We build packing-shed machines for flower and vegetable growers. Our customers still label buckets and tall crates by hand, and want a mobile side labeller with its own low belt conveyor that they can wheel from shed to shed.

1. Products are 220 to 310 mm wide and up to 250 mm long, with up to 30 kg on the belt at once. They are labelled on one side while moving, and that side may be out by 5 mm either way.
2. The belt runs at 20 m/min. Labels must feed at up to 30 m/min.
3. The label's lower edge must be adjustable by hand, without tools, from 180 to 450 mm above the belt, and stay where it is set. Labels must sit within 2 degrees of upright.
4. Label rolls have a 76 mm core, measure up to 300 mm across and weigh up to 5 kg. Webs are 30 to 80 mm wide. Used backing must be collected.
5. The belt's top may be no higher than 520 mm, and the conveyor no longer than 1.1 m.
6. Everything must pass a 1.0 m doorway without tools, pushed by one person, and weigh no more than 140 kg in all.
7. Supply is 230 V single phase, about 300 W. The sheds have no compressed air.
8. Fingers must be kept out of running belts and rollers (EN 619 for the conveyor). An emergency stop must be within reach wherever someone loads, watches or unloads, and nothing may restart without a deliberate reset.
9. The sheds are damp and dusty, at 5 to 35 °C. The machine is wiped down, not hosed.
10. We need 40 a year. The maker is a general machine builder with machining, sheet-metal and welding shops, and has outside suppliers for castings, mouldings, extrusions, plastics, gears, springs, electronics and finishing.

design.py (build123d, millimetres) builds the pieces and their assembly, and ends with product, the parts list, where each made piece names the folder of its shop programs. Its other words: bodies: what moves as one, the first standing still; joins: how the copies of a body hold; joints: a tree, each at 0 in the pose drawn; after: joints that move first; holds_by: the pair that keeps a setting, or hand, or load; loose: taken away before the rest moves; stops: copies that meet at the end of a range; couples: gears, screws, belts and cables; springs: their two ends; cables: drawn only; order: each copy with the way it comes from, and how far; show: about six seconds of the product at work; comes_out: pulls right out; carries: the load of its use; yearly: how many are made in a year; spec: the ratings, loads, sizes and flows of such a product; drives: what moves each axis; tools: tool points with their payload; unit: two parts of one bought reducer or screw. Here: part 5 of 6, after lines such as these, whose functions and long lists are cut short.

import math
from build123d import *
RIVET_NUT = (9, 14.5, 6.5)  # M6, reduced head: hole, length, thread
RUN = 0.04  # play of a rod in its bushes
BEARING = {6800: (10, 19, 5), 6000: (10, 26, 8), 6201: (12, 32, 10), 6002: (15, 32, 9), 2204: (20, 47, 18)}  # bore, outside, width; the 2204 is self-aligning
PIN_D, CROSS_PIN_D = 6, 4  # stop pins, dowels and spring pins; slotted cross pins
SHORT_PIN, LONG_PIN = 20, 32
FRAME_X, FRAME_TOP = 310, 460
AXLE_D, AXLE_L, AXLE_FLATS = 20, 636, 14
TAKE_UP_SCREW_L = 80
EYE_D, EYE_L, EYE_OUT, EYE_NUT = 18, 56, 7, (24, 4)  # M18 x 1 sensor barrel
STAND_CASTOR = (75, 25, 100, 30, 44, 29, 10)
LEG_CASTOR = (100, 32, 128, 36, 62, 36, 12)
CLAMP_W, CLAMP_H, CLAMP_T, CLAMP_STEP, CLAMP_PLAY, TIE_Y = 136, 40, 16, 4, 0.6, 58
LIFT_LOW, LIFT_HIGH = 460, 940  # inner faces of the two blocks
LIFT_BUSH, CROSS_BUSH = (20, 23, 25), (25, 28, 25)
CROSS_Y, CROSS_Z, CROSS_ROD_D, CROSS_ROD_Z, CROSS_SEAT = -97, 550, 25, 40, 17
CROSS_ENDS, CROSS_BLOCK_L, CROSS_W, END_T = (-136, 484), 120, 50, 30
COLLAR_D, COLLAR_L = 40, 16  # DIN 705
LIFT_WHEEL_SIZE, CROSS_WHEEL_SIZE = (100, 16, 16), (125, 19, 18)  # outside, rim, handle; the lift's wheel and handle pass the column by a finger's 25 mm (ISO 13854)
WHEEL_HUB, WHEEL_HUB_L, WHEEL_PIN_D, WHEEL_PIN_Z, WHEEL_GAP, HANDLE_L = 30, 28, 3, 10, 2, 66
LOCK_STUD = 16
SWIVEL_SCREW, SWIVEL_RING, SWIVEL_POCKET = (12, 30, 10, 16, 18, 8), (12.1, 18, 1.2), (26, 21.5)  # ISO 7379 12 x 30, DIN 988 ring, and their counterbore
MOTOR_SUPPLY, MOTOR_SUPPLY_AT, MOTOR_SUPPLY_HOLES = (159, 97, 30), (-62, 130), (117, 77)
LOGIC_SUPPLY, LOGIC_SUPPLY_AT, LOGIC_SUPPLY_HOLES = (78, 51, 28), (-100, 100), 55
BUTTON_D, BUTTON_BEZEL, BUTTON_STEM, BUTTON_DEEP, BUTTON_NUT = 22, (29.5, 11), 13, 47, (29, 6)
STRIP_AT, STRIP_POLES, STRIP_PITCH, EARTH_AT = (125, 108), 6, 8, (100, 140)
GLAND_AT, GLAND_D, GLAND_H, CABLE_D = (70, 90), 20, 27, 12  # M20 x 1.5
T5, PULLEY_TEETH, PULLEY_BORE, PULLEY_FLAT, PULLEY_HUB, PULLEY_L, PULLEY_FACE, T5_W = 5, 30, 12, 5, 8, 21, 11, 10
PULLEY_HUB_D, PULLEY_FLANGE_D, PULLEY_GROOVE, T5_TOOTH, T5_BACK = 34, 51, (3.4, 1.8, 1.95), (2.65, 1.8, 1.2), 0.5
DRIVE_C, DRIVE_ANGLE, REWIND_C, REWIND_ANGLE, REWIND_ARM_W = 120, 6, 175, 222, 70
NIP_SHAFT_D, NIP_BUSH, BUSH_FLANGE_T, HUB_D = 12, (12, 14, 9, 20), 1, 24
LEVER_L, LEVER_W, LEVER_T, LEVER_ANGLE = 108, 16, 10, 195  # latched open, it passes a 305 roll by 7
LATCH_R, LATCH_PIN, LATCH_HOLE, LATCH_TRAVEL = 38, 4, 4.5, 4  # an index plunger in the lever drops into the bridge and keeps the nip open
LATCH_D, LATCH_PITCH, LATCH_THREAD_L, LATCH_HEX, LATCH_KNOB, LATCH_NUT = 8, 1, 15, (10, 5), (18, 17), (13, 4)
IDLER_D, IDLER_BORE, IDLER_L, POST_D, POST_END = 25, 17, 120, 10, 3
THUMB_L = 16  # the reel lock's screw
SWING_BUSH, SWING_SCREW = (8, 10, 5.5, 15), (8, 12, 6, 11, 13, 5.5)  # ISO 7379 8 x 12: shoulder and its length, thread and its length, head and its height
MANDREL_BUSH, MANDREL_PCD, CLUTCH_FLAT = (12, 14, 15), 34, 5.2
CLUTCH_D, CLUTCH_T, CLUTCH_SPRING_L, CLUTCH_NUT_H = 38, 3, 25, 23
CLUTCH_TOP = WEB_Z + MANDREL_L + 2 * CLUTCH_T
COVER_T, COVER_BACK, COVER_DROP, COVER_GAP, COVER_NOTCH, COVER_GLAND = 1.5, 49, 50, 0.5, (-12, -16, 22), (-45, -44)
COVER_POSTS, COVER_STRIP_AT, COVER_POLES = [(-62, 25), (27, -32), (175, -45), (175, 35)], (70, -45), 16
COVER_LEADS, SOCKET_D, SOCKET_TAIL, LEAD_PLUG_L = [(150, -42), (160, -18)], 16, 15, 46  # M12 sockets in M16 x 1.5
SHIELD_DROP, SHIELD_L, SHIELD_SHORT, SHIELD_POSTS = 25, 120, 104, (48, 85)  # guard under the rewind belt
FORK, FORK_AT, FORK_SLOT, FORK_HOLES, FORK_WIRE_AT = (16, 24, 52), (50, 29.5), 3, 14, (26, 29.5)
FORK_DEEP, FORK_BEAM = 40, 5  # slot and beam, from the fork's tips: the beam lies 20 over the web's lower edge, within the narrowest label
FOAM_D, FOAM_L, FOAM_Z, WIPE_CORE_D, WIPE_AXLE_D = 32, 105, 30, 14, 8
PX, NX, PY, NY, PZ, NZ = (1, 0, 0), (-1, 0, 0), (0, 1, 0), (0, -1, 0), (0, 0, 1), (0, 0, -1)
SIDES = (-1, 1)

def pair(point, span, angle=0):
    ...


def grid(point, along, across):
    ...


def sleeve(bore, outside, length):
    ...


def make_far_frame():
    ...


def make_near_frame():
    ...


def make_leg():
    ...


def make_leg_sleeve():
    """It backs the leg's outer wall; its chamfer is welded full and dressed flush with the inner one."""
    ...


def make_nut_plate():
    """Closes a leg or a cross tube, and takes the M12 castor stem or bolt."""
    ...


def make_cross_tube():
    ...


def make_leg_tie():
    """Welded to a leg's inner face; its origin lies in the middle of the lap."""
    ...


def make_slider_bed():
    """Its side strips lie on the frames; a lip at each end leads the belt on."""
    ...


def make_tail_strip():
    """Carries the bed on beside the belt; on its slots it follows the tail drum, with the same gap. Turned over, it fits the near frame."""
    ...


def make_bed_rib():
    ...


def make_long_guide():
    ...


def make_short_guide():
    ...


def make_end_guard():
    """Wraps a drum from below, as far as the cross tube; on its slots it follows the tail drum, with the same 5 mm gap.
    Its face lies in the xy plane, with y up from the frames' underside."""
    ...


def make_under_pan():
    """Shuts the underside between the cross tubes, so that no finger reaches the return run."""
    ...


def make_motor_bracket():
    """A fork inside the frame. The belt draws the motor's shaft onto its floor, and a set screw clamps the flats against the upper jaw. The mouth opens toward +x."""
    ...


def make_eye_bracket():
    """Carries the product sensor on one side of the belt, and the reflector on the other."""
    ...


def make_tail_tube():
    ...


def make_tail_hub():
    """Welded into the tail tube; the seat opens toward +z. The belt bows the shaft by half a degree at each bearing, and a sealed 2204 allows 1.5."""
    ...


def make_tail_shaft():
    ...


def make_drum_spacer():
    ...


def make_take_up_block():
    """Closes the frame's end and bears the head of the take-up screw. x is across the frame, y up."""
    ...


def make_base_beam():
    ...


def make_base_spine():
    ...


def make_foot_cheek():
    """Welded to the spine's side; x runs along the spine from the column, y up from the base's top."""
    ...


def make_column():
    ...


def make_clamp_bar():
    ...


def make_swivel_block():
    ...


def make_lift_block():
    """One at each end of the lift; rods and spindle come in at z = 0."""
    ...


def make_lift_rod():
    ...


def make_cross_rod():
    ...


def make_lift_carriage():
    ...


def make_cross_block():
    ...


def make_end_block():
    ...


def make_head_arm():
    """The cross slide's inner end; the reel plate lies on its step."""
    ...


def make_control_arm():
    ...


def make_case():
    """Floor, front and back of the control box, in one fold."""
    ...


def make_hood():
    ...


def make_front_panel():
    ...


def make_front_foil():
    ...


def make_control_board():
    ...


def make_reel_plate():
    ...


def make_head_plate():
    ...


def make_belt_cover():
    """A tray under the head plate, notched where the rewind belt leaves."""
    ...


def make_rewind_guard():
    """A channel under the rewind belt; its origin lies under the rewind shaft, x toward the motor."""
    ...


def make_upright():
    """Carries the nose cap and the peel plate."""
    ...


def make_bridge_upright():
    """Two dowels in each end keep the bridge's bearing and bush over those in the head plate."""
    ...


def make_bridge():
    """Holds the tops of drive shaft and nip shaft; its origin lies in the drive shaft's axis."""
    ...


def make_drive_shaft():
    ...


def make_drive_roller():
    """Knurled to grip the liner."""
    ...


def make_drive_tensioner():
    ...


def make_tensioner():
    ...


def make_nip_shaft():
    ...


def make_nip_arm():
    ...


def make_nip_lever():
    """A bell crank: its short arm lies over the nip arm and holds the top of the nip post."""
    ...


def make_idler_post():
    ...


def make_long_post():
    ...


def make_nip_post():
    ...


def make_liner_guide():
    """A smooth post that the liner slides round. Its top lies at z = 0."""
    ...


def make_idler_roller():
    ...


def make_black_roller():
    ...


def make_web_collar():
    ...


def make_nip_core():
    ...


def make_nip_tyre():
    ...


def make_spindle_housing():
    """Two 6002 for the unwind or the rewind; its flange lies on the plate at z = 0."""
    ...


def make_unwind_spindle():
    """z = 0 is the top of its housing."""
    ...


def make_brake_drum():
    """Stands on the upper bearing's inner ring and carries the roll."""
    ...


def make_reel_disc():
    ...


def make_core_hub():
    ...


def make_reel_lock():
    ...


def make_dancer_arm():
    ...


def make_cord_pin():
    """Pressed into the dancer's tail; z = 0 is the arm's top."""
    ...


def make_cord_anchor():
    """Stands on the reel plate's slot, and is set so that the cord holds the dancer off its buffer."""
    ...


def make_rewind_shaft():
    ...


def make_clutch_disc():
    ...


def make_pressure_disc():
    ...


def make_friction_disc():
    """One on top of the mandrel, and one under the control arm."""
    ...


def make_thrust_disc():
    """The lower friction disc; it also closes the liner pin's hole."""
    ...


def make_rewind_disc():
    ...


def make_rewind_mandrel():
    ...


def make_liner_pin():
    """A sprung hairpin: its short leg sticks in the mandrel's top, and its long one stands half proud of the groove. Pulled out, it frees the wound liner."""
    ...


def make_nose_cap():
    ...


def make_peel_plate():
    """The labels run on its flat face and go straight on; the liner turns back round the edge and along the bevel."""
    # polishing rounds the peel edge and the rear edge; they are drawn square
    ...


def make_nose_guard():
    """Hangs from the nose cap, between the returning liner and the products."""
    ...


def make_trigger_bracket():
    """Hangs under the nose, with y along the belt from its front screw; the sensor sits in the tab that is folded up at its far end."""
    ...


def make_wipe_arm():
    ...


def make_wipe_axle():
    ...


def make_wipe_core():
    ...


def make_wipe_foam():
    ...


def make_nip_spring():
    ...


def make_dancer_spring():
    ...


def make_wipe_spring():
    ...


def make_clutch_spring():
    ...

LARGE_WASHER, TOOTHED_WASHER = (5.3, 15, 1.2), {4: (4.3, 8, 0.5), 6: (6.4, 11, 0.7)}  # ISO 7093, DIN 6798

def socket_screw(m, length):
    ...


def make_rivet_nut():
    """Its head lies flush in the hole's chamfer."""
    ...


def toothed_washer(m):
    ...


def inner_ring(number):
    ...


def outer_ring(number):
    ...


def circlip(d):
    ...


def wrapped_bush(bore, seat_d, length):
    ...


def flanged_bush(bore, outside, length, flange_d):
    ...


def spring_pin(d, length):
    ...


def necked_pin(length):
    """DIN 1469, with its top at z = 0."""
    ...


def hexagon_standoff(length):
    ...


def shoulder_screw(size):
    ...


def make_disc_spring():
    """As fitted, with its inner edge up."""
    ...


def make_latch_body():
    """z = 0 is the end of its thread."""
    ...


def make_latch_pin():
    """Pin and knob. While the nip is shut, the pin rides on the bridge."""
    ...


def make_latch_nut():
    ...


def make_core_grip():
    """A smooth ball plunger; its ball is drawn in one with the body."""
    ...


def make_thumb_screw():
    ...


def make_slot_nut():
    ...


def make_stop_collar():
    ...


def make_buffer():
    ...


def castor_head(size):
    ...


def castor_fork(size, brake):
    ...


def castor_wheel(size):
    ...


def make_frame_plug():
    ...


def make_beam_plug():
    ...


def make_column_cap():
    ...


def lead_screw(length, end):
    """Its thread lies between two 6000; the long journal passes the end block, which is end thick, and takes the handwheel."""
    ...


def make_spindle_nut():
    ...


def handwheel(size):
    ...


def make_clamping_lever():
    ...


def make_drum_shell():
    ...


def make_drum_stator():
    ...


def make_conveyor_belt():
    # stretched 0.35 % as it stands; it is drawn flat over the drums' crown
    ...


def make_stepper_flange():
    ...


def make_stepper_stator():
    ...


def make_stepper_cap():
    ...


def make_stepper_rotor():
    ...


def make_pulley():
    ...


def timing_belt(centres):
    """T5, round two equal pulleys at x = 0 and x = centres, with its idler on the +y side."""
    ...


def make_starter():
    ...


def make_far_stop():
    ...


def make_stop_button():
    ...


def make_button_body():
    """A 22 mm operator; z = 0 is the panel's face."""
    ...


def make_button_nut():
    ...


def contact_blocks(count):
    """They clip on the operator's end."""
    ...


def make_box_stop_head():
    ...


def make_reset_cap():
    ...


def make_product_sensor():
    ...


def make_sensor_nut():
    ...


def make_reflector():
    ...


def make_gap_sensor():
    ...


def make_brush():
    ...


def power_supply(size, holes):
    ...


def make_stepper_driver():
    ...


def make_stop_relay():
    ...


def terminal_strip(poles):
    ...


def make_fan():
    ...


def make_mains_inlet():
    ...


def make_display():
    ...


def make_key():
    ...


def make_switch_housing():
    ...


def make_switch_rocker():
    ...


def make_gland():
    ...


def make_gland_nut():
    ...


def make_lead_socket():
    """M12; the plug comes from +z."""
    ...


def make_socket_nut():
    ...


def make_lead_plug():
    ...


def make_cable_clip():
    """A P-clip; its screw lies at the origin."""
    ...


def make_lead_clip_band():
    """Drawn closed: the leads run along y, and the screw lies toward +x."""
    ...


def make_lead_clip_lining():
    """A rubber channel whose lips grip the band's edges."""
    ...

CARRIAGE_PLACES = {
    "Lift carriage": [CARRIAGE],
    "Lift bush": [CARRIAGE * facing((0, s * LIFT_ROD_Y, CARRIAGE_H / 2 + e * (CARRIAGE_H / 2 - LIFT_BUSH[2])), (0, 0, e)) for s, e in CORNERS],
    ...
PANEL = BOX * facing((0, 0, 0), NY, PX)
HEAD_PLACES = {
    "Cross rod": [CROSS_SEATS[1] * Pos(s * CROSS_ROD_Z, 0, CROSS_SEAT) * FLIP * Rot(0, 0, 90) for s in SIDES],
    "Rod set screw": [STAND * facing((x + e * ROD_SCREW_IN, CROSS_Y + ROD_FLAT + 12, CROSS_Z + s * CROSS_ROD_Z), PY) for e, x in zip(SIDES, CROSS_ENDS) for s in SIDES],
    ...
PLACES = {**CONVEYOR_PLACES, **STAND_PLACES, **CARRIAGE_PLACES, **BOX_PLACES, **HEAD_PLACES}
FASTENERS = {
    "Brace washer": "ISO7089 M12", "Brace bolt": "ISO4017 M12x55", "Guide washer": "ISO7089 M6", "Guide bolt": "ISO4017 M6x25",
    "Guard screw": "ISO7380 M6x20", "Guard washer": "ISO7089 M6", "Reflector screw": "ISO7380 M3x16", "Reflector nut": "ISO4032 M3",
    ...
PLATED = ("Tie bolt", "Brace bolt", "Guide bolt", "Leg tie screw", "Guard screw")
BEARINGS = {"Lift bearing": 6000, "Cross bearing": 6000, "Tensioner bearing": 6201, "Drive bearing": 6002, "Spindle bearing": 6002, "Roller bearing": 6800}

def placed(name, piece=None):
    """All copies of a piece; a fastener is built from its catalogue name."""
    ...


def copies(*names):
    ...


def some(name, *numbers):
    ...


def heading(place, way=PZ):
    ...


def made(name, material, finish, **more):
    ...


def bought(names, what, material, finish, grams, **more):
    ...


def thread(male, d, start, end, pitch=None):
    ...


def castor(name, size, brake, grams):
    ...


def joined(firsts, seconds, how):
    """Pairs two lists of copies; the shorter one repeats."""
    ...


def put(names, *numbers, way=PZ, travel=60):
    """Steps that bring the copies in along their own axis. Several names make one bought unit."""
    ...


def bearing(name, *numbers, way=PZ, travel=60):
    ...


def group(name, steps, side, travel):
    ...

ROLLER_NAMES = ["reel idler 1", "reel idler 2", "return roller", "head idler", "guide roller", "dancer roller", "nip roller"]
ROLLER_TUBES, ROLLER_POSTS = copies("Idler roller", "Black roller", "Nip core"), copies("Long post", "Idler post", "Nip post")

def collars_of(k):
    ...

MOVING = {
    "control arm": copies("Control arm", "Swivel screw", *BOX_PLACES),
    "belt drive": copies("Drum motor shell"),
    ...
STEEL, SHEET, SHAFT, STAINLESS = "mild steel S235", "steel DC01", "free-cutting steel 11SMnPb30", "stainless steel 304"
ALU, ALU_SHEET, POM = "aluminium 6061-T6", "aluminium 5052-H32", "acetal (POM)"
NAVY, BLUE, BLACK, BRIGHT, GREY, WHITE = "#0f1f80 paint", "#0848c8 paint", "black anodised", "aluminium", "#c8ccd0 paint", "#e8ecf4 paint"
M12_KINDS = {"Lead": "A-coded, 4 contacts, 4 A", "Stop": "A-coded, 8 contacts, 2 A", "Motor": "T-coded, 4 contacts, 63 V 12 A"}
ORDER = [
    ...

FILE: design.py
    *group("head plate", [
        *put("Head plate"), *put("Upright"), *put("Foot screw"), *group("bridge upright", [*put("Bridge upright"), *put("Bridge dowel", 1, 2, way=NZ), *put("Bridge dowel", 3, 4)], PZ, 60),
        *put("Bridge screw", 1, 2), *put("Idler post", 1, 2, 3), *put("Liner guide"), *put("Dowel", 3), *put("Anchor pin", 1), *put("Nip bush", 1),
        *put("Peel plate"), *put("Peel screw"), *put("Gap sensor"), *put("Brush"), *put("Nose unit screw"),
        *put("Trigger bracket", way=NZ), *put("Trigger washer"), *put("Trigger screw"), *put("Trigger nut", 1, travel=15), *put("Trigger sensor", way=NZ, travel=70), *put("Trigger nut", 2, travel=70),
        *put("Stepper stator, Stepper flange, Stepper cap, Stepper rotor", travel=80), *put("Motor screw", travel=100),
        *bearing("Drive bearing", 1), *put("Drive shaft", travel=80), *put("Drive roller", travel=140), *put("Roller screw"),
        *put("Spindle housing", 2), *put("Housing screw", 4, 5, 6), *bearing("Spindle bearing", 3),
        *put("Rewind shaft", travel=80), *put("Spindle circlip", 3, travel=220), *bearing("Spindle bearing", 4), *put("Spindle circlip", 2),
        *put("Pulley", 1, 2, way=NZ), *put("Pulley screw", 1, 2), {"put": ["Rewind belt-1"], "in_place": "wound"},
        *group("tensioner", [*put("Tensioner"), *bearing("Tensioner bearing", 2, way=NZ)], NZ, 60), *put("Tensioner washer", 2), *put("Tensioner screw"),
        *put("Pulley", 3, 4, way=NZ), *put("Pulley screw", 3, 4), {"put": ["Drive belt-1"], "in_place": "wound"},
        *group("drive tensioner", [*put("Drive tensioner"), *bearing("Tensioner bearing", 1, way=NZ)], NZ, 60), *put("Tensioner washer", 1), *put("Drive tensioner screw")], PZ, 200),
    *put("Head plate screw", travel=160),
    *group("nip", [*put("Nip shaft"), *put("Nip arm", way=NZ), *put("Nip pin", 1), *put("Nip circlip"), *put("Nip post"), *put("Arm pin", 1), *put("Roller circlip", 7, way=NZ, travel=150),
                   *group("nip roller", [*put("Nip core"), *put("Nip tyre", travel=110), *bearing("Roller bearing", 7, 14)], PZ, 150), *put("Roller circlip", 14)], PZ, 160),
    *put("Nip spring", way=PX, travel=20),
    *group("bridge", [*put("Bridge"), *bearing("Drive bearing", 2), *put("Nip bush", 2)], PZ, 60), *put("Bridge screw", 3, 4), *put("Nip lever"), *put("Nip pin", 2),
    *group("latch", [*put("Latch body, Latch pin"), *put("Latch nut", way=NZ)], PZ, 40),
    *put("Roller circlip", 1, 2, 3, 4, 5, 6, way=NZ, travel=140),
    *[step for k, tube in enumerate(ROLLER_TUBES[:6]) for step in group(ROLLER_NAMES[k], [
        {"put": [tube]}, *bearing("Roller bearing", k + 1, k + 8), *put("Web collar", *collars_of(k), travel=130), *put("Web collar screw", *collars_of(k))], PZ, 160)],
    *put("Roller circlip", 8, 9, 10, 11, 12, 13),
    *group("nose cap", [*put("Nose cap"), *put("Dowel", 4, 5), *put("Anchor pin", 3)], PZ, 60), *put("Cap screw"), *put("Nose guard", travel=150), *put("Nose guard screw"),
    *group("wipe arm", [*put("Wipe arm"), *put("Swing bush", 3, 4), *put("Arm pin", 3), *put("Wipe axle", way=NZ),
                        *put("Wipe core", way=NZ, travel=130), *put("Wipe foam", way=NZ, travel=130), *put("Wipe circlip")], PZ, 160),
    *put("Shoulder screw", 2), *put("Wipe spring", way=PX, travel=20),
    *put("Clutch disc", travel=220),
    *group("mandrel", [*put("Rewind disc"), *put("Rewind mandrel"), *put("Mandrel screw"), *put("Mandrel bush"),
                       *put("Thrust disc", way=NZ), *put("Friction disc")], PZ, 220),
    *put("Pressure disc"), *put("Clutch spring"), *put("Clutch nut", way=NZ), *put("Liner pin", travel=160),
    *put("Reel disc", 1, travel=190), *group("core hub", [*put("Core hub"), *put("Core grip")], PZ, 190), *put("Core screw"),
    *group("upper disc", [*put("Reel lock"), *put("Reel disc", 2, way=NZ), *put("Disc screw")], PZ, 80), *put("Thumb screw"),
    *put("Guard standoff"), *put("Cover standoff"), *put("Rewind guard", way=NZ), *put("Cover screw", 1, 2),
    *group("belt cover", [*put("Belt cover"), *put("Head strip"), *put("Strip screw"), *put("Strip nut"), *put("Head gland"), *put("Head gland nut"),
                          *put("Lead socket"), *put("Stop socket"), *put("Motor socket"), *put("Socket nut", travel=20), *put("Cable clip"), *put("Clip screw"), *put("Clip nut")], NZ, 70),
    *put("Cover screw", 3, 4, 5, 6), *put("Lead plug"), *put("Stop plug"), *put("Motor plug"),
    # Control box
    *put("Swivel block", way=PX), *put("Clamp bar", 3, way=PX), *put("Tie bolt", 5, 6, travel=130), *put("Swivel disc"), *put("Control arm"),
    *group("swivel screw", [*put("Swivel screw"), *[{"put": [spring], "from": list(PZ), "travel": 60} for spring in copies("Swivel spring")], *put("Swivel washer")], NZ, 80),
    *group("case", [
        *put("Case"), *put("Clinch nut", travel=10), *put("Earth stud"), *put("Earth washer", 1), *put("Earth nut", 1), *put("Earth nut", 2), *put("Box gland"), *put("Box gland nut"),
        *put("Mains inlet"), *put("Lug screw", 5, 6), *put("Lug nut", 5, 6, travel=100),
        *put("Stop relay", travel=150), *put("Mains strip", travel=150), *put("Lug screw", 1, 2, 3, 4), *put("Lug nut", 1, 2, 3, 4),
        *put("Motor supply", travel=150), *put("Logic supply"), *put("Supply screw"), *put("Stepper driver"), *put("Driver screw"), *put("Fan"), *put("Fan screw"), *put("Back nut")], PZ, 60),
    *put("Box screw", travel=150),
    *group("panel", [
        *put("Front panel"), *put("Display standoff", way=NZ), *put("Board standoff", way=NZ),
        *put("Bonding stud", 1, way=NZ), *put("Earth washer", 2), *put("Earth nut", 3), *put("Front foil"), *put("Mains switch housing, Mains switch rocker"),
        *put("Display", way=NZ), *put("Board screw", 1, 2, 3, 4),
        *group("keyboard", [*put("Control board"), *put("Key")], heading(PANEL, NZ), 40), *put("Board screw", 5, 6, 7, 8, 9, 10)], PZ, 130),
    *put("Panel screw"),
    *group("hood", [*put("Hood"), *put("Bonding stud", 2, way=NZ), *put("Earth washer", 3), *put("Earth nut", 4), *put("Box stop body, Box stop head"), *put("Reset body, Reset cap"),
                    *put("Button nut"), *put("Box stop contacts", way=NZ), *put("Reset contacts", way=NZ)], PZ, 160), *put("Hood screw"),
    # Conveyor
    *group("conveyor", [
        *put("Near frame"), *put("Leg", 1, 3, way=NZ), *put("Leg sleeve", 1, 3, way=NZ), *put("Nut plate", 1, 3, way=NZ), *put("Leg tie", 1),
        *put("Motor bracket", 1, way=PX, travel=120), *put("Motor bracket screw", 1, 2, 3, 4),
        *[step for i in (1, 2) for step in group(f"cross tube {i}", [*put("Cross tube", i), *put("Nut plate", 3 + 2 * i, 4 + 2 * i)], PX, 60)],
        *group("tail drum", [*put("Tail tube"), *put("Tail hub"), *put("Tail shaft", travel=640), *bearing("Tail bearing"), *put("Drum spacer")], PX, 60),
        *group("far frame", [*put("Far frame"), *put("Leg", 2, 4, way=NZ), *put("Leg sleeve", 2, 4, way=NZ), *put("Nut plate", 2, 4, way=NZ), *put("Leg tie", 2),
                             *put("Motor bracket", 2, way=PX, travel=120), *put("Motor bracket screw", 5, 6, 7, 8)], PX, 80),
        *put("Rivet nut", travel=20), *put("Brace washer"), *put("Brace bolt", travel=70), *put("Leg tie screw"), *put("Leg tie nut"),
        *put("Leg castor head, Leg castor fork, Leg castor wheel", way=NZ),
        *put("Drum motor stator, Drum motor shell", way=NY, travel=140), *put("Motor set screw", travel=80),
        *put("Take-up block"), *put("Take-up screw", travel=100), *put("Frame plug"),
        *group("bed", [*put("Slider bed"), *put("Bed rib", way=NZ)], PZ, 60), *put("Tail strip", 1, way=NZ), *put("Tail strip", 2), {"put": ["Conveyor belt-1"], "in_place": "wound"},
        *put("End guard", travel=180), *put("Under pan", way=NZ), *put("Lead clip band, Lead clip lining"), *put("Guard washer"), *put("Guard screw"),
        *put("Long guide"), *put("Short guide"), *put("Eye bracket"), *put("Guide washer"), *put("Guide bolt"),
        *put("Sensor nut", 2), *put("Product sensor", travel=70), *put("Sensor nut", 1), *put("Reflector"), *put("Reflector screw"), *put("Reflector nut"),
        *put("Starter, Stop button"), *put("Far stop, Far stop button"), *put("Starter screw"), *put("Frame earth washer"), *put("Frame earth screw")], PX, 500),
]


if __name__ == "__main__":
    assembly = Compound(children=[
        *placed("Near frame", make_near_frame()),  # Near frame
        *placed("Far frame", make_far_frame()),  # Far frame
        *placed("Leg", make_leg()),  # Leg
        *placed("Rivet nut", make_rivet_nut()),  # Rivet nut
        *placed("Leg sleeve", make_leg_sleeve()),  # Leg sleeve
        *placed("Nut plate", make_nut_plate()),  # Nut plate
        *placed("Cross tube", make_cross_tube()),  # Cross tube
        *placed("Leg tie", make_leg_tie()),  # Leg tie
        *placed("Leg tie screw"),  # Leg tie screw
        *placed("Leg tie nut"),  # Leg tie nut
        *placed("Brace washer"),  # Brace washer
        *placed("Brace bolt"),  # Brace bolt
        *placed("Leg castor head", castor_head(LEG_CASTOR)),  # Leg castor head
        *placed("Leg castor fork", castor_fork(LEG_CASTOR, True)),  # Leg castor fork
        *placed("Leg castor wheel", castor_wheel(LEG_CASTOR)),  # Leg castor wheel
        *placed("Slider bed", make_slider_bed()),  # Slider bed
        *placed("Tail strip", make_tail_strip()),  # Tail strip
        *placed("Bed rib", make_bed_rib()),  # Bed rib
        *placed("Long guide", make_long_guide()),  # Long guide
        *placed("Short guide", make_short_guide()),  # Short guide
        *placed("Eye bracket", make_eye_bracket()),  # Eye bracket
        *placed("Guide washer"),  # Guide washer
        *placed("Guide bolt"),  # Guide bolt
        *placed("End guard", make_end_guard()),  # End guard
        *placed("Under pan", make_under_pan()),  # Under pan
        *placed("Lead clip band", make_lead_clip_band()),  # Lead clip band
        *placed("Lead clip lining", make_lead_clip_lining()),  # Lead clip lining
        *placed("Guard washer"),  # Guard washer
        *placed("Guard screw"),  # Guard screw
        *placed("Tail tube", make_tail_tube()),  # Tail tube
        *placed("Tail hub", make_tail_hub()),  # Tail hub
        *placed("Tail bearing inner", inner_ring(2204)),  # Tail bearing inner
        *placed("Tail bearing outer", outer_ring(2204)),  # Tail bearing outer
        *placed("Tail shaft", make_tail_shaft()),  # Tail shaft
        *placed("Drum spacer", make_drum_spacer()),  # Drum spacer
        *placed("Take-up block", make_take_up_block()),  # Take-up block
        *placed("Take-up screw", socket_screw(8, TAKE_UP_SCREW_L)),  # Take-up screw
        *placed("Motor bracket", make_motor_bracket()),  # Motor bracket
        *placed("Motor bracket screw"),  # Motor bracket screw
        *placed("Motor set screw"),  # Motor set screw
        *placed("Drum motor stator", make_drum_stator()),  # Drum motor stator
        *placed("Drum motor shell", make_drum_shell()),  # Drum motor shell
        *placed("Frame plug", make_frame_plug()),  # Frame plug
        *placed("Conveyor belt", make_conveyor_belt()),  # Conveyor belt
        *placed("Product sensor", make_product_sensor()),  # Product sensor
        *placed("Sensor nut", make_sensor_nut()),  # Sensor nut
        *placed("Reflector", make_reflector()),  # Reflector
        *placed("Reflector screw"),  # Reflector screw
        *placed("Reflector nut"),  # Reflector nut
        *placed("Starter", make_starter()),  # Starter
        *placed("Stop button", make_stop_button()),  # Stop button
        *placed("Far stop", make_far_stop()),  # Far stop
        *placed("Far stop button", make_stop_button()),  # Far stop button
        *placed("Starter screw"),  # Starter screw
        *placed("Frame earth washer", toothed_washer(6)),  # Frame earth washer
        *placed("Frame earth screw"),  # Frame earth screw
        *placed("Base spine", make_base_spine()),  # Base spine
        *placed("Base beam", make_base_beam()),  # Base beam
        *placed("Foot cheek", make_foot_cheek()),  # Foot cheek
        *placed("Beam plug", make_beam_plug()),  # Beam plug
        *placed("Stand castor head", castor_head(STAND_CASTOR)),  # Stand castor head
        *placed("Stand castor fork", castor_fork(STAND_CASTOR, False)),  # Stand castor fork
        *placed("Stand castor wheel", castor_wheel(STAND_CASTOR)),  # Stand castor wheel
        *placed("Brake castor head", castor_head(STAND_CASTOR)),  # Brake castor head
        *placed("Brake castor fork", castor_fork(STAND_CASTOR, True)),  # Brake castor fork
        *placed("Brake castor wheel", castor_wheel(STAND_CASTOR)),  # Brake castor wheel
        *placed("Castor washer"),  # Castor washer
        *placed("Castor nut"),  # Castor nut
        *placed("Column", make_column()),  # Column
        *placed("Column cap", make_column_cap()),  # Column cap
        *placed("Slot nut", make_slot_nut()),  # Slot nut
        *placed("Cheek washer"),  # Cheek washer
        *placed("Cheek screw"),  # Cheek screw
        *placed("Lift block", make_lift_block()),  # Lift block
        *placed("Clamp bar", make_clamp_bar()),  # Clamp bar
        *placed("Tie bolt"),  # Tie bolt
        *placed("Lift bearing inner", inner_ring(BEARINGS["Lift bearing"])),  # Lift bearing inner
        *placed("Lift bearing outer", outer_ring(BEARINGS["Lift bearing"])),  # Lift bearing outer
        *placed("Lift rod", make_lift_rod()),  # Lift rod
        *placed("Lift rod screw"),  # Lift rod screw
        *placed("Lift spindle", lead_screw(LIFT_HIGH - LIFT_LOW, CLAMP_H)),  # Lift spindle
        *placed("Lift handwheel", handwheel(LIFT_WHEEL_SIZE)),  # Lift handwheel
        *placed("Lift wheel pin", spring_pin(WHEEL_PIN_D, WHEEL_HUB)),  # Lift wheel pin
        *placed("Swivel block", make_swivel_block()),  # Swivel block
        *placed("Control arm", make_control_arm()),  # Control arm
        *placed("Swivel disc", make_friction_disc()),  # Swivel disc
        *placed("Swivel washer", sleeve(*SWIVEL_RING)),  # Swivel washer
        *placed("Swivel spring", make_disc_spring()),  # Swivel spring
        *placed("Swivel screw", shoulder_screw(SWIVEL_SCREW)),  # Swivel screw
        *placed("Lift carriage", make_lift_carriage()),  # Lift carriage
        *placed("Lift bush", wrapped_bush(*LIFT_BUSH)),  # Lift bush
        *placed("Lift nut", make_spindle_nut()),  # Lift nut
        *placed("Cross nut", make_spindle_nut()),  # Cross nut
        *placed("Nut screw"),  # Nut screw
        *placed("Cross block", make_cross_block()),  # Cross block
        *placed("Cross bush", wrapped_bush(*CROSS_BUSH)),  # Cross bush
        *placed("Cross block screw"),  # Cross block screw
        *placed("Clamping lever", make_clamping_lever()),  # Clamping lever
        *placed("Case", make_case()),  # Case
        *placed("Hood", make_hood()),  # Hood
        *placed("Clinch nut"),  # Clinch nut
        *placed("Hood screw"),  # Hood screw
        *placed("Box screw"),  # Box screw
        *placed("Front panel", make_front_panel()),  # Front panel
        *placed("Front foil", make_front_foil()),  # Front foil
        *placed("Panel screw"),  # Panel screw
        *placed("Display standoff"),  # Display standoff
        *placed("Board standoff"),  # Board standoff
        *placed("Display", make_display()),  # Display
        *placed("Control board", make_control_board()),  # Control board
        *placed("Board screw"),  # Board screw
        *placed("Key", make_key()),  # Key
        *placed("Mains switch housing", make_switch_housing()),  # Mains switch housing
        *placed("Mains switch rocker", make_switch_rocker()),  # Mains switch rocker
        *placed("Motor supply", power_supply(MOTOR_SUPPLY, grid((0, 0), *MOTOR_SUPPLY_HOLES))),  # Motor supply
        *placed("Logic supply", power_supply(LOGIC_SUPPLY, pair((0, 0), LOGIC_SUPPLY_HOLES))),  # Logic supply
        *placed("Supply screw"),  # Supply screw
        *placed("Stepper driver", make_stepper_driver()),  # Stepper driver
        *placed("Driver screw"),  # Driver screw
        *placed("Fan", make_fan()),  # Fan
        *placed("Fan screw"),  # Fan screw
        *placed("Back nut"),  # Back nut
        *placed("Stop relay", make_stop_relay()),  # Stop relay
        *placed("Box stop body", make_button_body()),  # Box stop body
        *placed("Box stop head", make_box_stop_head()),  # Box stop head
        *placed("Box stop contacts", contact_blocks(2)),  # Box stop contacts
        *placed("Reset body", make_button_body()),  # Reset body
        *placed("Reset cap", make_reset_cap()),  # Reset cap
        *placed("Reset contacts", contact_blocks(1)),  # Reset contacts
        *placed("Button nut", make_button_nut()),  # Button nut
        *placed("Mains strip", terminal_strip(STRIP_POLES)),  # Mains strip
        *placed("Mains inlet", make_mains_inlet()),  # Mains inlet
        *placed("Lug screw"),  # Lug screw
        *placed("Lug nut"),  # Lug nut
        *placed("Earth stud"),  # Earth stud
        *placed("Bonding stud"),  # Bonding stud
        *placed("Earth washer", toothed_washer(4)),  # Earth washer
        *placed("Earth nut"),  # Earth nut
        *placed("Box gland", make_gland()),  # Box gland
        *placed("Box gland nut", make_gland_nut()),  # Box gland nut
        *placed("Cross rod", make_cross_rod()),  # Cross rod
        *placed("Rod set screw"),  # Rod set screw
        *placed("Stop collar", make_stop_collar()),  # Stop collar
        *placed("Collar screw"),  # Collar screw
        *placed("End block", make_end_block()),  # End block
        *placed("Head arm", make_head_arm()),  # Head arm
        *placed("Cross bearing inner", inner_ring(BEARINGS["Cross bearing"])),  # Cross bearing inner
        *placed("Cross bearing outer", outer_ring(BEARINGS["Cross bearing"])),  # Cross bearing outer
        *placed("Cross rod screw"),  # Cross rod screw
        *placed("Cross spindle", lead_screw(CROSS_ENDS[1] - CROSS_ENDS[0], END_T)),  # Cross spindle
        *placed("Cross handwheel", handwheel(CROSS_WHEEL_SIZE)),  # Cross handwheel
        *placed("Cross wheel pin", spring_pin(WHEEL_PIN_D, WHEEL_HUB)),  # Cross wheel pin
        *placed("Reel plate", make_reel_plate()),  # Reel plate
        *placed("Reel plate screw"),  # Reel plate screw
        *placed("Dowel"),  # Dowel
        *placed("Head plate", make_head_plate()),  # Head plate
        *placed("Head plate screw"),  # Head plate screw
        *placed("Upright", make_upright()),  # Upright
        *placed("Bridge upright", make_bridge_upright()),  # Bridge upright
        *placed("Bridge dowel"),  # Bridge dowel
        *placed("Foot screw"),  # Foot screw
        *placed("Stepper stator", make_stepper_stator()),  # Stepper stator
        *placed("Stepper flange", make_stepper_flange()),  # Stepper flange
        *placed("Stepper cap", make_stepper_cap()),  # Stepper cap
        *placed("Stepper rotor", make_stepper_rotor()),  # Stepper rotor
        *placed("Motor screw"),  # Motor screw
        *placed("Pulley", make_pulley()),  # Pulley
        *placed("Pulley screw"),  # Pulley screw
        *placed("Drive belt", timing_belt(DRIVE_C)),  # Drive belt
        *placed("Rewind belt", timing_belt(REWIND_C)),  # Rewind belt
        *placed("Tensioner", make_tensioner()),  # Tensioner
        *placed("Drive tensioner", make_drive_tensioner()),  # Drive tensioner
        *placed("Tensioner bearing inner", inner_ring(BEARINGS["Tensioner bearing"])),  # Tensioner bearing inner
        *placed("Tensioner bearing outer", outer_ring(BEARINGS["Tensioner bearing"])),  # Tensioner bearing outer
        *placed("Tensioner washer", sleeve(*LARGE_WASHER)),  # Tensioner washer
        *placed("Tensioner screw"),  # Tensioner screw
        *placed("Drive tensioner screw"),  # Drive tensioner screw
        *placed("Drive shaft", make_drive_shaft()),  # Drive shaft
        *placed("Drive bearing inner", inner_ring(BEARINGS["Drive bearing"])),  # Drive bearing inner
        *placed("Drive bearing outer", outer_ring(BEARINGS["Drive bearing"])),  # Drive bearing outer
        *placed("Drive roller", make_drive_roller()),  # Drive roller
        *placed("Roller screw"),  # Roller screw
        *placed("Bridge", make_bridge()),  # Bridge
        *placed("Bridge screw"),  # Bridge screw
        *placed("Nip bush", flanged_bush(*NIP_BUSH)),  # Nip bush
        *placed("Nip shaft", make_nip_shaft()),  # Nip shaft
        *placed("Nip circlip", circlip(NIP_SHAFT_D)),  # Nip circlip
        *placed("Nip arm", make_nip_arm()),  # Nip arm
        *placed("Nip lever", make_nip_lever()),  # Nip lever
        *placed("Nip pin", spring_pin(CROSS_PIN_D, HUB_D)),  # Nip pin

        *placed("Latch body", make_latch_body()),  # Latch body
        *placed("Latch pin", make_latch_pin()),  # Latch pin
        *placed("Latch nut", make_latch_nut()),  # Latch nut
        *placed("Long post", make_long_post()),  # Long post
        *placed("Idler post", make_idler_post()),  # Idler post
        *placed("Nip post", make_nip_post()),  # Nip post
        *placed("Liner guide", make_liner_guide()),  # Liner guide
        *placed("Idler roller", make_idler_roller()),  # Idler roller
        *placed("Black roller", make_black_roller()),  # Black roller
        *placed("Web collar", make_web_collar()),  # Web collar
        *placed("Web collar screw"),  # Web collar screw
        *placed("Nip core", make_nip_core()),  # Nip core
        *placed("Nip tyre", make_nip_tyre()),  # Nip tyre
        *placed("Roller bearing inner", inner_ring(BEARINGS["Roller bearing"])),  # Roller bearing inner
        *placed("Roller bearing outer", outer_ring(BEARINGS["Roller bearing"])),  # Roller bearing outer
        *placed("Roller circlip", circlip(POST_D)),  # Roller circlip
        *placed("Arm pin", necked_pin(SHORT_PIN)),  # Arm pin
        *placed("Anchor pin", necked_pin(LONG_PIN)),  # Anchor pin
        *placed("Cord pin", make_cord_pin()),  # Cord pin
        *placed("Cord anchor", make_cord_anchor()),  # Cord anchor
        *placed("Anchor washer"),  # Anchor washer
        *placed("Anchor screw"),  # Anchor screw
        *placed("Nip spring", make_nip_spring()),  # Nip spring
        *placed("Dancer spring", make_dancer_spring()),  # Dancer spring
        *placed("Wipe spring", make_wipe_spring()),  # Wipe spring
        *placed("Spindle housing", make_spindle_housing()),  # Spindle housing
        *placed("Housing screw"),  # Housing screw
        *placed("Spindle bearing inner", inner_ring(BEARINGS["Spindle bearing"])),  # Spindle bearing inner
        *placed("Spindle bearing outer", outer_ring(BEARINGS["Spindle bearing"])),  # Spindle bearing outer
        *placed("Spindle circlip", circlip(BEARING[6002][0])),  # Spindle circlip
        *placed("Unwind spindle", make_unwind_spindle()),  # Unwind spindle
        *placed("Brake drum", make_brake_drum()),  # Brake drum
        *placed("Drum screw"),  # Drum screw
        *placed("Reel disc", make_reel_disc()),  # Reel disc
        *placed("Core hub", make_core_hub()),  # Core hub
        *placed("Core screw"),  # Core screw
        *placed("Core grip", make_core_grip()),  # Core grip
        *placed("Disc screw"),  # Disc screw
        *placed("Reel lock", make_reel_lock()),  # Reel lock
        *placed("Thumb screw", make_thumb_screw()),  # Thumb screw
        *placed("Dancer arm", make_dancer_arm()),  # Dancer arm
        *placed("Wipe arm", make_wipe_arm()),  # Wipe arm
        *placed("Swing bush", flanged_bush(*SWING_BUSH)),  # Swing bush
        *placed("Shoulder screw", shoulder_screw(SWING_SCREW)),  # Shoulder screw
        *placed("Buffer", make_buffer()),  # Buffer
        *placed("Rewind shaft", make_rewind_shaft()),  # Rewind shaft
        *placed("Clutch disc", make_clutch_disc()),  # Clutch disc
        *placed("Pressure disc", make_pressure_disc()),  # Pressure disc
        *placed("Thrust disc", make_thrust_disc()),  # Thrust disc
        *placed("Friction disc", make_friction_disc()),  # Friction disc
        *placed("Rewind disc", make_rewind_disc()),  # Rewind disc
        *placed("Rewind mandrel", make_rewind_mandrel()),  # Rewind mandrel
        *placed("Mandrel screw"),  # Mandrel screw
        *placed("Mandrel bush", wrapped_bush(MANDREL_BUSH[0] + RUN, *MANDREL_BUSH[1:])),  # Mandrel bush
        *placed("Liner pin", make_liner_pin()),  # Liner pin
        *placed("Clutch spring", make_clutch_spring()),  # Clutch spring
        *placed("Clutch nut"),  # Clutch nut
        *placed("Belt cover", make_belt_cover()),  # Belt cover
        *placed("Cover standoff", hexagon_standoff(COVER_DROP)),  # Cover standoff
        *placed("Rewind guard", make_rewind_guard()),  # Rewind guard
        *placed("Guard standoff", hexagon_standoff(SHIELD_DROP)),  # Guard standoff
        *placed("Cover screw"),  # Cover screw
        *placed("Head strip", terminal_strip(COVER_POLES)),  # Head strip
        *placed("Strip screw"),  # Strip screw
        *placed("Strip nut"),  # Strip nut
        *placed("Head gland", make_gland()),  # Head gland
        *placed("Head gland nut", make_gland_nut()),  # Head gland nut
        *placed("Lead socket", make_lead_socket()),  # Lead socket
        *placed("Stop socket", make_lead_socket()),  # Stop socket
        *placed("Motor socket", make_lead_socket()),  # Motor socket
        *placed("Socket nut", make_socket_nut()),  # Socket nut
        *placed("Lead plug", make_lead_plug()),  # Lead plug
        *placed("Stop plug", make_lead_plug()),  # Stop plug
        *placed("Motor plug", make_lead_plug()),  # Motor plug
        *placed("Cable clip", make_cable_clip()),  # Cable clip
        *placed("Clip screw"),  # Clip screw
        *placed("Clip nut"),  # Clip nut
        *placed("Trigger bracket", make_trigger_bracket()),  # Trigger bracket
        *placed("Trigger washer"),  # Trigger washer
        *placed("Trigger screw"),  # Trigger screw
        *placed("Trigger sensor", make_product_sensor()),  # Trigger sensor
        *placed("Trigger nut", make_sensor_nut()),  # Trigger nut
        *placed("Gap sensor", make_gap_sensor()),  # Gap sensor
        *placed("Brush", make_brush()),  # Brush
        *placed("Nose unit screw"),  # Nose unit screw
        *placed("Peel plate", make_peel_plate()),  # Peel plate
        *placed("Peel screw"),  # Peel screw
        *placed("Nose cap", make_nose_cap()),  # Nose cap
        *placed("Cap screw"),  # Cap screw
        *placed("Nose guard", make_nose_guard()),  # Nose guard
        *placed("Nose guard screw"),  # Nose guard screw
        *placed("Wipe axle", make_wipe_axle()),  # Wipe axle
        *placed("Wipe circlip", circlip(WIPE_AXLE_D)),  # Wipe circlip
        *placed("Wipe core", make_wipe_core()),  # Wipe core
        *placed("Wipe foam", make_wipe_foam()),  # Wipe foam
    ])

product = {
    "name": "Mobile side labeller with belt conveyor",
    "yearly": 40,
    "pieces": {
        **made("Near frame", STEEL, NAVY), **made("Far frame", STEEL, NAVY), **made("Leg", STEEL, NAVY), **made("Nut plate", STEEL, NAVY),
        **made("Leg sleeve", STEEL, NAVY), **made("Liner guide", SHAFT, "blackened steel"), **made("Thrust disc", "phenolic laminate", "brown plastic"),
        **made("Cross tube", STEEL, NAVY), **made("Slider bed", SHEET, NAVY), **made("Bed rib", STEEL, NAVY), **made("Long guide", SHEET, NAVY),
        **made("Short guide", SHEET, NAVY), **made("End guard", ALU_SHEET, NAVY), **made("Eye bracket", STAINLESS, "stainless steel"),
        **made("Tail tube", STEEL, "zinc steel"), **made("Tail hub", STEEL, "zinc steel"),
        **made("Tail shaft", SHAFT, "blackened steel", threads=[thread(False, 8, (0, AXLE_D / 2, s * FRAME_X), (0, -AXLE_D / 2, s * FRAME_X)) for s in SIDES]),
        **made("Drum spacer", POM, "black plastic"), **made("Take-up block", ALU, BLACK),
        **made("Base spine", STEEL, BLUE), **made("Base beam", STEEL, BLUE), **made("Foot cheek", STEEL, BLUE), **made("Column", "aluminium 6063-T6", BRIGHT),
        **made("Lift block", ALU, BRIGHT), **made("Clamp bar", ALU, BRIGHT), **made("Swivel block", ALU, BRIGHT), **made("Control arm", ALU, BRIGHT),
        **made("Lift rod", "hardened shaft steel", "steel"), **made("Cross rod", "hardened shaft steel", "steel"),
        **made("Lift carriage", ALU, BRIGHT), **made("Cross block", ALU, BRIGHT), **made("End block", ALU, BRIGHT), **made("Head arm", ALU, BRIGHT),
        **made("Case", ALU_SHEET, GREY), **made("Hood", ALU_SHEET, GREY), **made("Front panel", ALU_SHEET, BRIGHT), **made("Front foil", "PET", "#a4b4cc plastic"),
        **made("Control board", "FR4", "green"),
        **made("Reel plate", ALU, BRIGHT), **made("Head plate", ALU, BLACK), **made("Upright", ALU, BLACK), **made("Bridge", ALU, BLACK),
        **made("Belt cover", ALU_SHEET, "black paint"), **made("Rewind guard", ALU_SHEET, "black paint"),
        **made("Drive shaft", SHAFT, "blackened steel"), **made("Drive roller", ALU, BLACK), **made("Tensioner", SHAFT, "blackened steel"),
        **made("Nip shaft", SHAFT, "blackened steel"), **made("Nip arm", ALU, BLACK),
        **made("Nip lever", ALU, BLACK, threads=[thread(False, LATCH_D, (LATCH_R, 0, 0), (LATCH_R, 0, LEVER_T), LATCH_PITCH)]),
        **made("Nip core", ALU, BLACK), **made("Nip tyre", "rubber NBR", "black rubber"),
        **made("Nip post", SHAFT, "blackened steel"), **made("Idler post", SHAFT, "blackened steel"), **made("Long post", SHAFT, "blackened steel"),
        **made("Idler roller", ALU, BRIGHT), **made("Black roller", ALU, BLACK, folder="idler_roller"),
        **made("Spindle housing", ALU, BRIGHT), **made("Unwind spindle", SHAFT, "zinc steel"), **made("Brake drum", ALU, BRIGHT),
        **made("Reel disc", ALU_SHEET, WHITE), **made("Core hub", POM, "black plastic"), **made("Reel lock", ALU, BLACK), **made("Dancer arm", ALU, BRIGHT),
        **made("Rewind shaft", SHAFT, "zinc steel", threads=[thread(True, 10, (0, 0, CLUTCH_TOP + 2 * CLUTCH_T), (0, 0, CLUTCH_TOP + CLUTCH_SPRING_L + CLUTCH_NUT_H))]),
        **made("Clutch disc", STAINLESS, "stainless steel"), **made("Friction disc", "phenolic laminate", "brown plastic"),
        **made("Rewind disc", ALU, BRIGHT), **made("Rewind mandrel", ALU, BLACK), **made("Liner pin", STAINLESS, "stainless steel"),
        **made("Nose cap", ALU, BLACK), **made("Peel plate", STAINLESS, "polished stainless steel"), **made("Nose guard", ALU_SHEET, WHITE),
        **made("Wipe arm", ALU, BRIGHT), **made("Wipe axle", SHAFT, "blackened steel"), **made("Wipe core", POM, "black plastic"), **made("Wipe foam", "foam", "#f07818 foam"),
        **made("Nip spring", "spring steel", "steel"), **made("Dancer spring", "spring steel", "steel"),
        **made("Wipe spring", "spring steel", "steel"), **made("Clutch spring", STAINLESS, "stainless steel"),
        **made("Bridge upright", ALU, BLACK), **made("Drive tensioner", SHAFT, "blackened steel"), **made("Web collar", ALU, BRIGHT),
        **made("Cord pin", SHAFT, "blackened steel"), **made("Cord anchor", SHAFT, "blackened steel"), **made("Pressure disc", STAINLESS, "stainless steel"),
        **made("Trigger bracket", STAINLESS, "stainless steel"), **made("Swivel disc", "phenolic laminate", "brown plastic", folder="friction_disc"),
        **made("Under pan", ALU_SHEET, NAVY), **made("Motor bracket", ALU, BRIGHT), **made("Leg tie", SHEET, NAVY), **made("Tail strip", SHEET, NAVY),
        **{name: {"bought": code, **({"finish": "zinc steel"} if name in PLATED else {})} for name, code in FASTENERS.items()},
        **bought("Tail bearing inner", "self-aligning ball bearing 2204-2RS, 20 x 47 x 18, sealed", "bearing steel", "steel", 40),
        **bought("Tail bearing outer", "self-aligning ball bearing 2204-2RS, 20 x 47 x 18, sealed", "bearing steel", "steel", 100),
        **{f"{name} {ring}": {"bought": f"BEARING {number}"} for name, number in BEARINGS.items() for ring in ("inner", "outer")},
        **castor("Leg castor", LEG_CASTOR, True, 520), **castor("Stand castor", STAND_CASTOR, False, 280), **castor("Brake castor", STAND_CASTOR, True, 320),
        **bought("Drum motor stator", "drum motor 110 x 570, crowned, 230 V 120 W, 0.33 m/s, 15 Nm, with thermal cut-out on two cores of its own", "steel", "zinc steel", 1500),
        **bought("Drum motor shell", "drum motor 110 x 570, crowned, 230 V 120 W, 0.33 m/s, 15 Nm, with thermal cut-out on two cores of its own", "steel", "zinc steel", 8500),
        **bought("Conveyor belt", "conveyor belt 560 x 3, two-ply, 1988 long, laced with a hinge pin", "rubber", "#2c3036 rubber", 3600),
        **bought("Take-up screw", "socket head cap screw M8 x 80, threaded to the head, 8.8, with locking patch", "steel", "zinc steel", 33,
                 threads=[thread(True, 8, (0, 0, 0), (0, 0, -TAKE_UP_SCREW_L))]),
        **bought("Frame plug", "tube end plug for tube 120 x 40 x 2.5", "polyethylene", "black plastic", 28),
        **bought("Beam plug", "tube end plug for tube 100 x 60 x 2.5", "polyethylene", "black plastic", 32),
        **bought("Column cap", "end cap for profile 100 x 100, slot 10", "pa6", "black plastic", 50),
        **bought("Slot nut", "slide-in slot block M8, slot 10", "mild steel", "zinc steel", 18, threads=[thread(False, 8, (0, 0, 1.8), (0, 0, -7.5))]),
        **bought("Product sensor", "retro-reflective photoelectric sensor M18 x 1, 24 V, PNP", "pbt", "black plastic", 25,
                 threads=[thread(True, EYE_D, (0, 0, EYE_OUT), (0, 0, EYE_OUT - EYE_L), 1)]),
        **bought("Trigger sensor", "diffuse photoelectric sensor M18 x 1, background suppression, range 200, 24 V, PNP", "brass", "nickel", 45,
                 threads=[thread(True, EYE_D, (0, 0, EYE_OUT), (0, 0, EYE_OUT - EYE_L), 1)]),
        **bought("Sensor nut, Trigger nut", "panel nut M18 x 1", "pa6", "black plastic", 2, threads=[thread(False, EYE_D, (0, 0, 0), (0, 0, EYE_NUT[1]), 1)]),
        **bought("Reflector", "prism reflector 60 x 20", "acrylic", "white plastic", 8),
        **bought("Starter", "enclosed motor starter 230 V, 1 A overload, mains inlet with fuse T2A, 24 V release input, latching emergency stop with two contacts, terminals for a further stop and for the motor's thermal cut-out in the holding circuit", "abs", "white plastic", 850),
        **bought("Stop button", "enclosed motor starter 230 V, 1 A overload, mains inlet with fuse T2A, 24 V release input, latching emergency stop with two contacts, terminals for a further stop and for the motor's thermal cut-out in the holding circuit", "abs", "red plastic", 20),
        **bought("Far stop", "enclosed latching emergency stop 68 x 68, head 40, twist release, 2 NC, screw lugs", "abs", "yellow plastic", 160),
        **bought("Far stop button", "enclosed latching emergency stop 68 x 68, head 40, twist release, 2 NC, screw lugs", "abs", "red plastic", 20),
        **bought("Lift spindle", "lead screw Tr16 x 4 x 560, ends machined, with flanged nut", "steel", "steel", 650),
        **bought("Lift nut", "lead screw Tr16 x 4 x 560, ends machined, with flanged nut", "bronze", "bronze", 140),
        **bought("Cross spindle", "lead screw Tr16 x 4 x 690, ends machined, with flanged nut", "steel", "steel", 810),
        **bought("Cross nut", "lead screw Tr16 x 4 x 690, ends machined, with flanged nut", "bronze", "bronze", 140),
        **bought("Lift handwheel", "three-spoke handwheel 100, bore 10, with handle", "pa6-gf30", "black plastic", 140),
        **bought("Cross handwheel", "three-spoke handwheel 125, bore 10, with handle", "pa6-gf30", "black plastic", 210),
        **bought("Swivel screw", "shoulder screw 12 x 30, M10, ISO 7379, 12.9", "alloy steel", "blackened steel", 50, threads=[thread(True, 10, (0, 0, 0), (0, 0, -SWIVEL_SCREW[3]))]),
        **bought("Swivel washer", "hardened support ring DIN 988 12 x 18 x 1.2", "spring steel", "steel", 1.3),
        **bought("Swivel spring", "disc spring DIN 2093 A 25, 25 x 12.2 x 1.5", "spring steel", "blackened steel", 4.4),
        **bought("Latch body", "index plunger M8 x 1, pin 4", "steel", "blackened steel", 7, threads=[thread(True, LATCH_D, (0, 0, 0), (0, 0, LATCH_THREAD_L), LATCH_PITCH)]),
        **bought("Latch pin", "index plunger M8 x 1, pin 4", "steel", "black plastic", 6),
        **bought("Latch nut", "thin nut ISO 8675 M8 x 1", "steel", "blackened steel", 3, threads=[thread(False, LATCH_D, (0, 0, 0), (0, 0, LATCH_NUT[1]), LATCH_PITCH)]),
        **bought("Core grip", "smooth ball plunger 10 x 13.5, pressed in, 9 to 19 N", "stainless steel", "stainless steel", 4),
        **bought("Lift wheel pin, Cross wheel pin", "slotted spring pin ISO 8752 3 x 30", "spring steel", "blackened steel", 1),
        **bought("Nip pin", "slotted spring pin ISO 8752 4 x 24", "spring steel", "blackened steel", 1.4),
        **bought("Lift bush", "wrapped composite bush 20 x 23 x 25", "mild steel", "tin-plated steel", 19),
        **bought("Cross bush", "wrapped composite bush 25 x 28 x 25", "mild steel", "tin-plated steel", 24),
        **bought("Mandrel bush", "wrapped composite bush 12 x 14 x 15", "mild steel", "tin-plated steel", 4.6),
        **bought("Nip bush", "flanged plain bush 12 x 14 x 9, flange 20, plastic", "pa6", "dark grey plastic", 0.8),
        **bought("Swing bush", "flanged plain bush 8 x 10 x 5.5, flange 15, plastic", "pa6", "dark grey plastic", 0.4),
        **bought("Clamping lever", "adjustable clamping lever M6 x 16, lever 45 mm, brass tip", "zinc", "black paint", 35, threads=[thread(True, 6, (0, 0, 0), (0, 0, -LOCK_STUD))]),
        **bought("Stop collar", "shaft collar DIN 705 A 25", "steel", "zinc steel", 95, threads=[thread(False, 8, (CROSS_ROD_D / 2, 0, 0), (COLLAR_D / 2, 0, 0))]),
        **bought("Display", "character LCD module 1602 large, 16 x 2, 122 x 44, 5 V", "glass", "#28787c plastic", 70),
        **bought("Key", "tact switch 12 x 12, surface mount, with long cap", "pa6", "#8c90a8 plastic", 2),
        **bought("Mains switch housing", "lit rocker switch 31 x 25, 2-pole, 16 A, 230 V", "pa66", "dark red plastic", 11),
        **bought("Mains switch rocker", "lit rocker switch 31 x 25, 2-pole, 16 A, 230 V", "pc", "red plastic", 4),
        **bought("Motor supply", "enclosed power supply 48 V 150 W, 3.3 A, inrush limited, 159 x 97 x 30", "aluminium", "aluminium", 480,
                 threads=[thread(False, 3, (*p, 0), (*p, 4)) for p in grid((0, 0), *MOTOR_SUPPLY_HOLES)]),
        **bought("Logic supply", "enclosed power supply 24 V 25 W, 1.1 A, 78 x 51 x 28", "aluminium", "aluminium", 170,
                 threads=[thread(False, 3, (*p, 0), (*p, 4)) for p in pair((0, 0), LOGIC_SUPPLY_HOLES)]),
        **bought("Stepper driver", "microstep driver 20 to 80 V, 5.6 A peak, step and direction inputs", "aluminium", "black paint", 280),
        **bought("Stop relay", "two-channel safety relay 24 V, monitored reset, force-guided contacts 3 NO + 1 NC, 230 V 6 A, screw lugs", "pa66", "yellow plastic", 190),
        **bought("Box stop body", "emergency stop 22 mm, head 40, twist release, 2 NC", "pa6", "yellow plastic", 14, threads=[thread(True, BUTTON_D, (0, 0, 0), (0, 0, -BUTTON_STEM), 1)]),
        **bought("Box stop head", "emergency stop 22 mm, head 40, twist release, 2 NC", "pa6", "red plastic", 16),
        **bought("Box stop contacts", "emergency stop 22 mm, head 40, twist release, 2 NC", "pa6", "dark grey plastic", 26),
        **bought("Reset body", "push button 22 mm, momentary, 1 NO", "pa6", "black plastic", 12, threads=[thread(True, BUTTON_D, (0, 0, 0), (0, 0, -BUTTON_STEM), 1)]),
        **bought("Reset cap", "push button 22 mm, momentary, 1 NO", "pa6", "blue plastic", 2),
        **bought("Reset contacts", "push button 22 mm, momentary, 1 NO", "pa6", "dark grey plastic", 15),
        **bought("Button nut", "fixing ring M22 x 1", "pa6", "black plastic", 2, threads=[thread(False, BUTTON_D, (0, 0, 0), (0, 0, BUTTON_NUT[1]), 1)]),
        **bought("Fan", "axial fan 60 x 60 x 15, 24 V 2 W", "pbt", "black plastic", 40),
        **bought("Mains inlet", "IEC appliance inlet C14, 10 A, with filter and fuse T2A, screwed", "pa6", "black plastic", 35),
        **bought("Mains strip", "screw terminal row, 6 ways, 450 V, 24 A", "pa6", "white plastic", 12),
        **bought("Head strip", "screw terminal row, 16 ways, 450 V, 24 A", "pa6", "white plastic", 32),
        **bought("Box gland, Head gland", "cable gland M20 x 1.5, cable 7 to 13 mm, nylon", "pa6", "black plastic", 13, threads=[thread(True, GLAND_D, (0, 0, 0), (0, 0, -8), 1.5)]),
        **bought("Box gland nut, Head gland nut", "gland locknut M20 x 1.5, nylon", "pa6", "black plastic", 2, threads=[thread(False, GLAND_D, (0, 0, 0), (0, 0, 6), 1.5)]),
        **bought("Cable clip", "nylon P-clip for bundle 14, screw M4", "pa66", "black plastic", 1.2),
        **bought("Lead clip band", "P-clip 10 mm, band 15 wide, rubber-lined steel, M6", "zinc steel", "zinc steel", 9.3),
        **bought("Lead clip lining", "P-clip 10 mm, band 15 wide, rubber-lined steel, M6", "rubber", "black rubber", 1.5),
        **bought("Stepper stator", "stepper motor NEMA 34, round body, 4.5 Nm, 4.2 A, long shaft 12", "steel", "black paint", 2630),
        **bought("Stepper flange", "stepper motor NEMA 34, round body, 4.5 Nm, 4.2 A, long shaft 12", "aluminium", "aluminium", 170),
        **bought("Stepper cap", "stepper motor NEMA 34, round body, 4.5 Nm, 4.2 A, long shaft 12", "aluminium", "aluminium", 120),
        **bought("Stepper rotor", "stepper motor NEMA 34, round body, 4.5 Nm, 4.2 A, long shaft 12", "steel", "steel", 105),
        **bought("Pulley", "timing pulley T5, 30 teeth, 10 mm belt, bore 12", "aluminium 6061", "aluminium", 75,
                 threads=[thread(False, 5, (PULLEY_BORE / 2, 0, PULLEY_HUB / 2), (PULLEY_HUB_D / 2, 0, PULLEY_HUB / 2))]),
        **bought("Drive belt", "timing belt T5, 10 wide, endless, 395 long, 79 teeth", "rubber", "black rubber", 9),
        **bought("Rewind belt", "timing belt T5, 10 wide, endless, 505 long, 101 teeth", "rubber", "black rubber", 12),
        **bought("Earth washer", "toothed lock washer DIN 6798 A M4", "spring steel", "zinc steel", 0.1),
        **bought("Frame earth washer", "toothed lock washer DIN 6798 A M6", "spring steel", "zinc steel", 0.3),
        **bought("Rivet nut", "blind rivet nut M6, sunk flush, for walls to 3 mm", "zinc steel", "zinc steel", 3.4,
                 threads=[thread(False, 6, (0, 0, RIVET_NUT[2] - RIVET_NUT[1]), (0, 0, -RIVET_NUT[1]))]),
        **{name: entry for title, kind in M12_KINDS.items() for name, entry in {
            **bought(f"{title} socket", f"panel socket connector M12, {kind}", "brass", "nickel", 21,
                     threads=[thread(True, SOCKET_D, (0, 0, 0), (0, 0, -SOCKET_TAIL), 1.5), thread(False, 12, (0, 0, 4), (0, 0, -5), 1)]),
            **bought(f"{title} plug", f"field-wired plug connector M12, straight, {kind}", "pa6", "black plastic", 10, threads=[thread(True, 12, (0, 0, 4), (0, 0, -4), 1)])}.items()},
        **bought("Socket nut", "locknut M16 x 1.5, brass", "brass", "nickel", 2.8, threads=[thread(False, SOCKET_D, (0, 0, 0), (0, 0, 3), 1.5)]),
        **bought("Nip circlip", "circlip DIN 471 for shaft 12", "spring steel", "blackened steel", 0.5, flexible=True),
        **bought("Tensioner washer", "large washer ISO 7093 M5", "steel", "zinc steel", 1.5),
        **bought("Roller circlip", "circlip DIN 471 for shaft 10", "spring steel", "blackened steel", 0.4, flexible=True),
        **bought("Spindle circlip", "circlip DIN 471 for shaft 15", "spring steel", "blackened steel", 0.7, flexible=True),
        **bought("Wipe circlip", "circlip DIN 471 for shaft 8", "spring steel", "blackened steel", 0.2, flexible=True),
        **bought("Arm pin", "grooved pin with neck DIN 1469 C 6 x 20", "steel", "steel", 4),
        **bought("Anchor pin", "grooved pin with neck DIN 1469 C 6 x 32", "steel", "steel", 7),
        **bought("Thumb screw", "knurled thumb screw M5 x 16", "steel", "black plastic", 5, threads=[thread(True, 5, (0, 0, 0), (0, 0, -THUMB_L))]),
        **bought("Shoulder screw", "shoulder screw 8 x 12, M6, ISO 7379, 12.9", "alloy steel", "blackened steel", 12, threads=[thread(True, 6, (0, 0, 0), (0, 0, -SWING_SCREW[3]))]),
        **bought("Buffer", "rubber buffer 15 x 15, stud M4 x 10", "rubber", "black rubber", 6, threads=[thread(True, 4, (0, 0, 0), (0, 0, -10))]),
        **{name: entry for title, length in (("Cover standoff", COVER_DROP), ("Guard standoff", SHIELD_DROP)) for name, entry in
           bought(title, f"male-female hexagon standoff M4 x {length} + 8", "brass", "brass", length / 3,
                  threads=[thread(True, 4, (0, 0, 0), (0, 0, -8)), thread(False, 4, (0, 0, length), (0, 0, length - 9))]).items()},
        **bought("Gap sensor", f"fork label sensor, slot {FORK_SLOT} x {FORK_DEEP}, beam {FORK_BEAM} from the tips, 24 V, PNP", "aluminium", "black paint", 50,
                 threads=[thread(False, 4, (*p, 0), (*p, 10)) for p in pair((0, 0), FORK_HOLES, 90)]),
        **bought("Brush", "strip brush 125, nylon bristles, back tapped M4", "pa6", "black plastic", 25, threads=[thread(False, 4, (0, 0, 0), (0, 0, 10))]),
    },
    "bodies": {
        "frame": [],
        "lift": copies(*CARRIAGE_PLACES),
        "head": [c for c in copies(*HEAD_PLACES) if not any(c in body for body in MOVING.values())],
        **MOVING,
    },
    "joins": [
        *joined(copies("Leg sleeve"), copies("Leg"), "weld"),
        *joined(copies("Rivet nut"), [f"{'Near' if p.position.X < 0 else 'Far'} frame-1" for p in PLACES["Rivet nut"]], "crimp"),
        *joined(copies("Bonding stud"), copies("Front panel", "Hood"), "press"),
        ["Liner guide-1", "Head plate-1", "press"],
        *joined(copies("Leg"), copies("Near frame", "Far frame"), "weld"),
        *joined(copies("Nut plate"), copies("Leg") + some("Cross tube", 1, 1, 2, 2), "weld"),
        *joined(copies("Leg tie"), some("Leg", 1, 2), "weld"),
        *joined(copies("Bed rib"), copies("Slider bed"), "weld"),
        *joined(copies("Tail hub"), copies("Tail tube"), "weld"),
        *joined(copies("Base beam", "Foot cheek"), copies("Base spine"), "weld"),
        *joined(copies("Tail bearing outer"), copies("Tail hub"), "press"),
        *joined(copies("Frame plug"), copies("Near frame", "Far frame"), "press"),
        *joined(copies("Beam plug"), some("Base beam", 1, 1, 2, 2), "press"),
        *joined(copies("Column cap"), copies("Column"), "press"),
        *joined(copies("Lift bearing outer", "Cross bearing outer"), copies("Lift block", "End block", "Head arm"), "press"),
        *joined(copies("Lift bearing inner", "Lift wheel pin"), copies("Lift spindle"), "press"),
        *joined(copies("Cross bearing inner", "Cross wheel pin"), copies("Cross spindle"), "press"),
        *joined(copies("Lift bush"), copies("Lift carriage"), "press"),
        *joined(copies("Cross bush"), copies("Cross block"), "press"),
        *joined(copies("Clinch nut"), copies("Case"), "press"),
        *joined(copies("Display standoff", "Board standoff"), copies("Front panel"), "press"),
        ["Front foil-1", "Front panel-1", "glue"],
        ["Mains switch housing-1", "Front panel-1", "press"],
        *joined(copies("Key"), copies("Control board"), "solder"),
        *joined(copies("Dowel"), ["Reel plate-1", "Reel plate-1", "Head plate-1", "Nose cap-1", "Nose cap-1"], "press"),
        *joined(copies("Bridge dowel"), copies("Bridge upright"), "press"),
        *joined(copies("Arm pin", "Cord pin"), ["Nip arm-1", "Dancer arm-1", "Wipe arm-1", "Dancer arm-1"], "press"),
        *joined(copies("Anchor pin"), ["Head plate-1", "Reel plate-1", "Nose cap-1"], "press"),
        *joined(copies("Core grip"), copies("Core hub"), "press"),
        *joined(ROLLER_POSTS, ["Reel plate-1"] * 2 + ["Head plate-1"] * 3 + ["Dancer arm-1", "Nip arm-1"], "press"),
        *joined(copies("Roller bearing outer"), ROLLER_TUBES, "press"),
        *joined(copies("Roller bearing inner"), ROLLER_POSTS, "press"),
        *joined(copies("Drive bearing outer"), copies("Head plate", "Bridge"), "press"),
        *joined(copies("Drive bearing inner"), copies("Drive shaft"), "press"),
        *joined(copies("Spindle bearing outer"), some("Spindle housing", 1, 1, 2, 2), "press"),
        *joined(copies("Spindle bearing inner"), ["Unwind spindle-1"] * 2 + ["Rewind shaft-1"] * 2, "press"),
        *joined(copies("Nip bush"), copies("Head plate", "Bridge"), "press"),
        *joined(copies("Nip pin"), copies("Nip shaft"), "press"),
        *joined(copies("Swing bush"), ["Dancer arm-1"] * 2 + ["Wipe arm-1"] * 2, "press"),
        *joined(copies("Mandrel bush"), copies("Rewind mandrel"), "press"),
        *joined(copies("Thrust disc", "Friction disc"), copies("Rewind disc", "Rewind mandrel"), "glue"),
        ["Wipe axle-1", "Wipe arm-1", "press"],
        ["Nip tyre-1", "Nip core-1", "glue"],
        ["Wipe foam-1", "Wipe core-1", "press"],
    ],
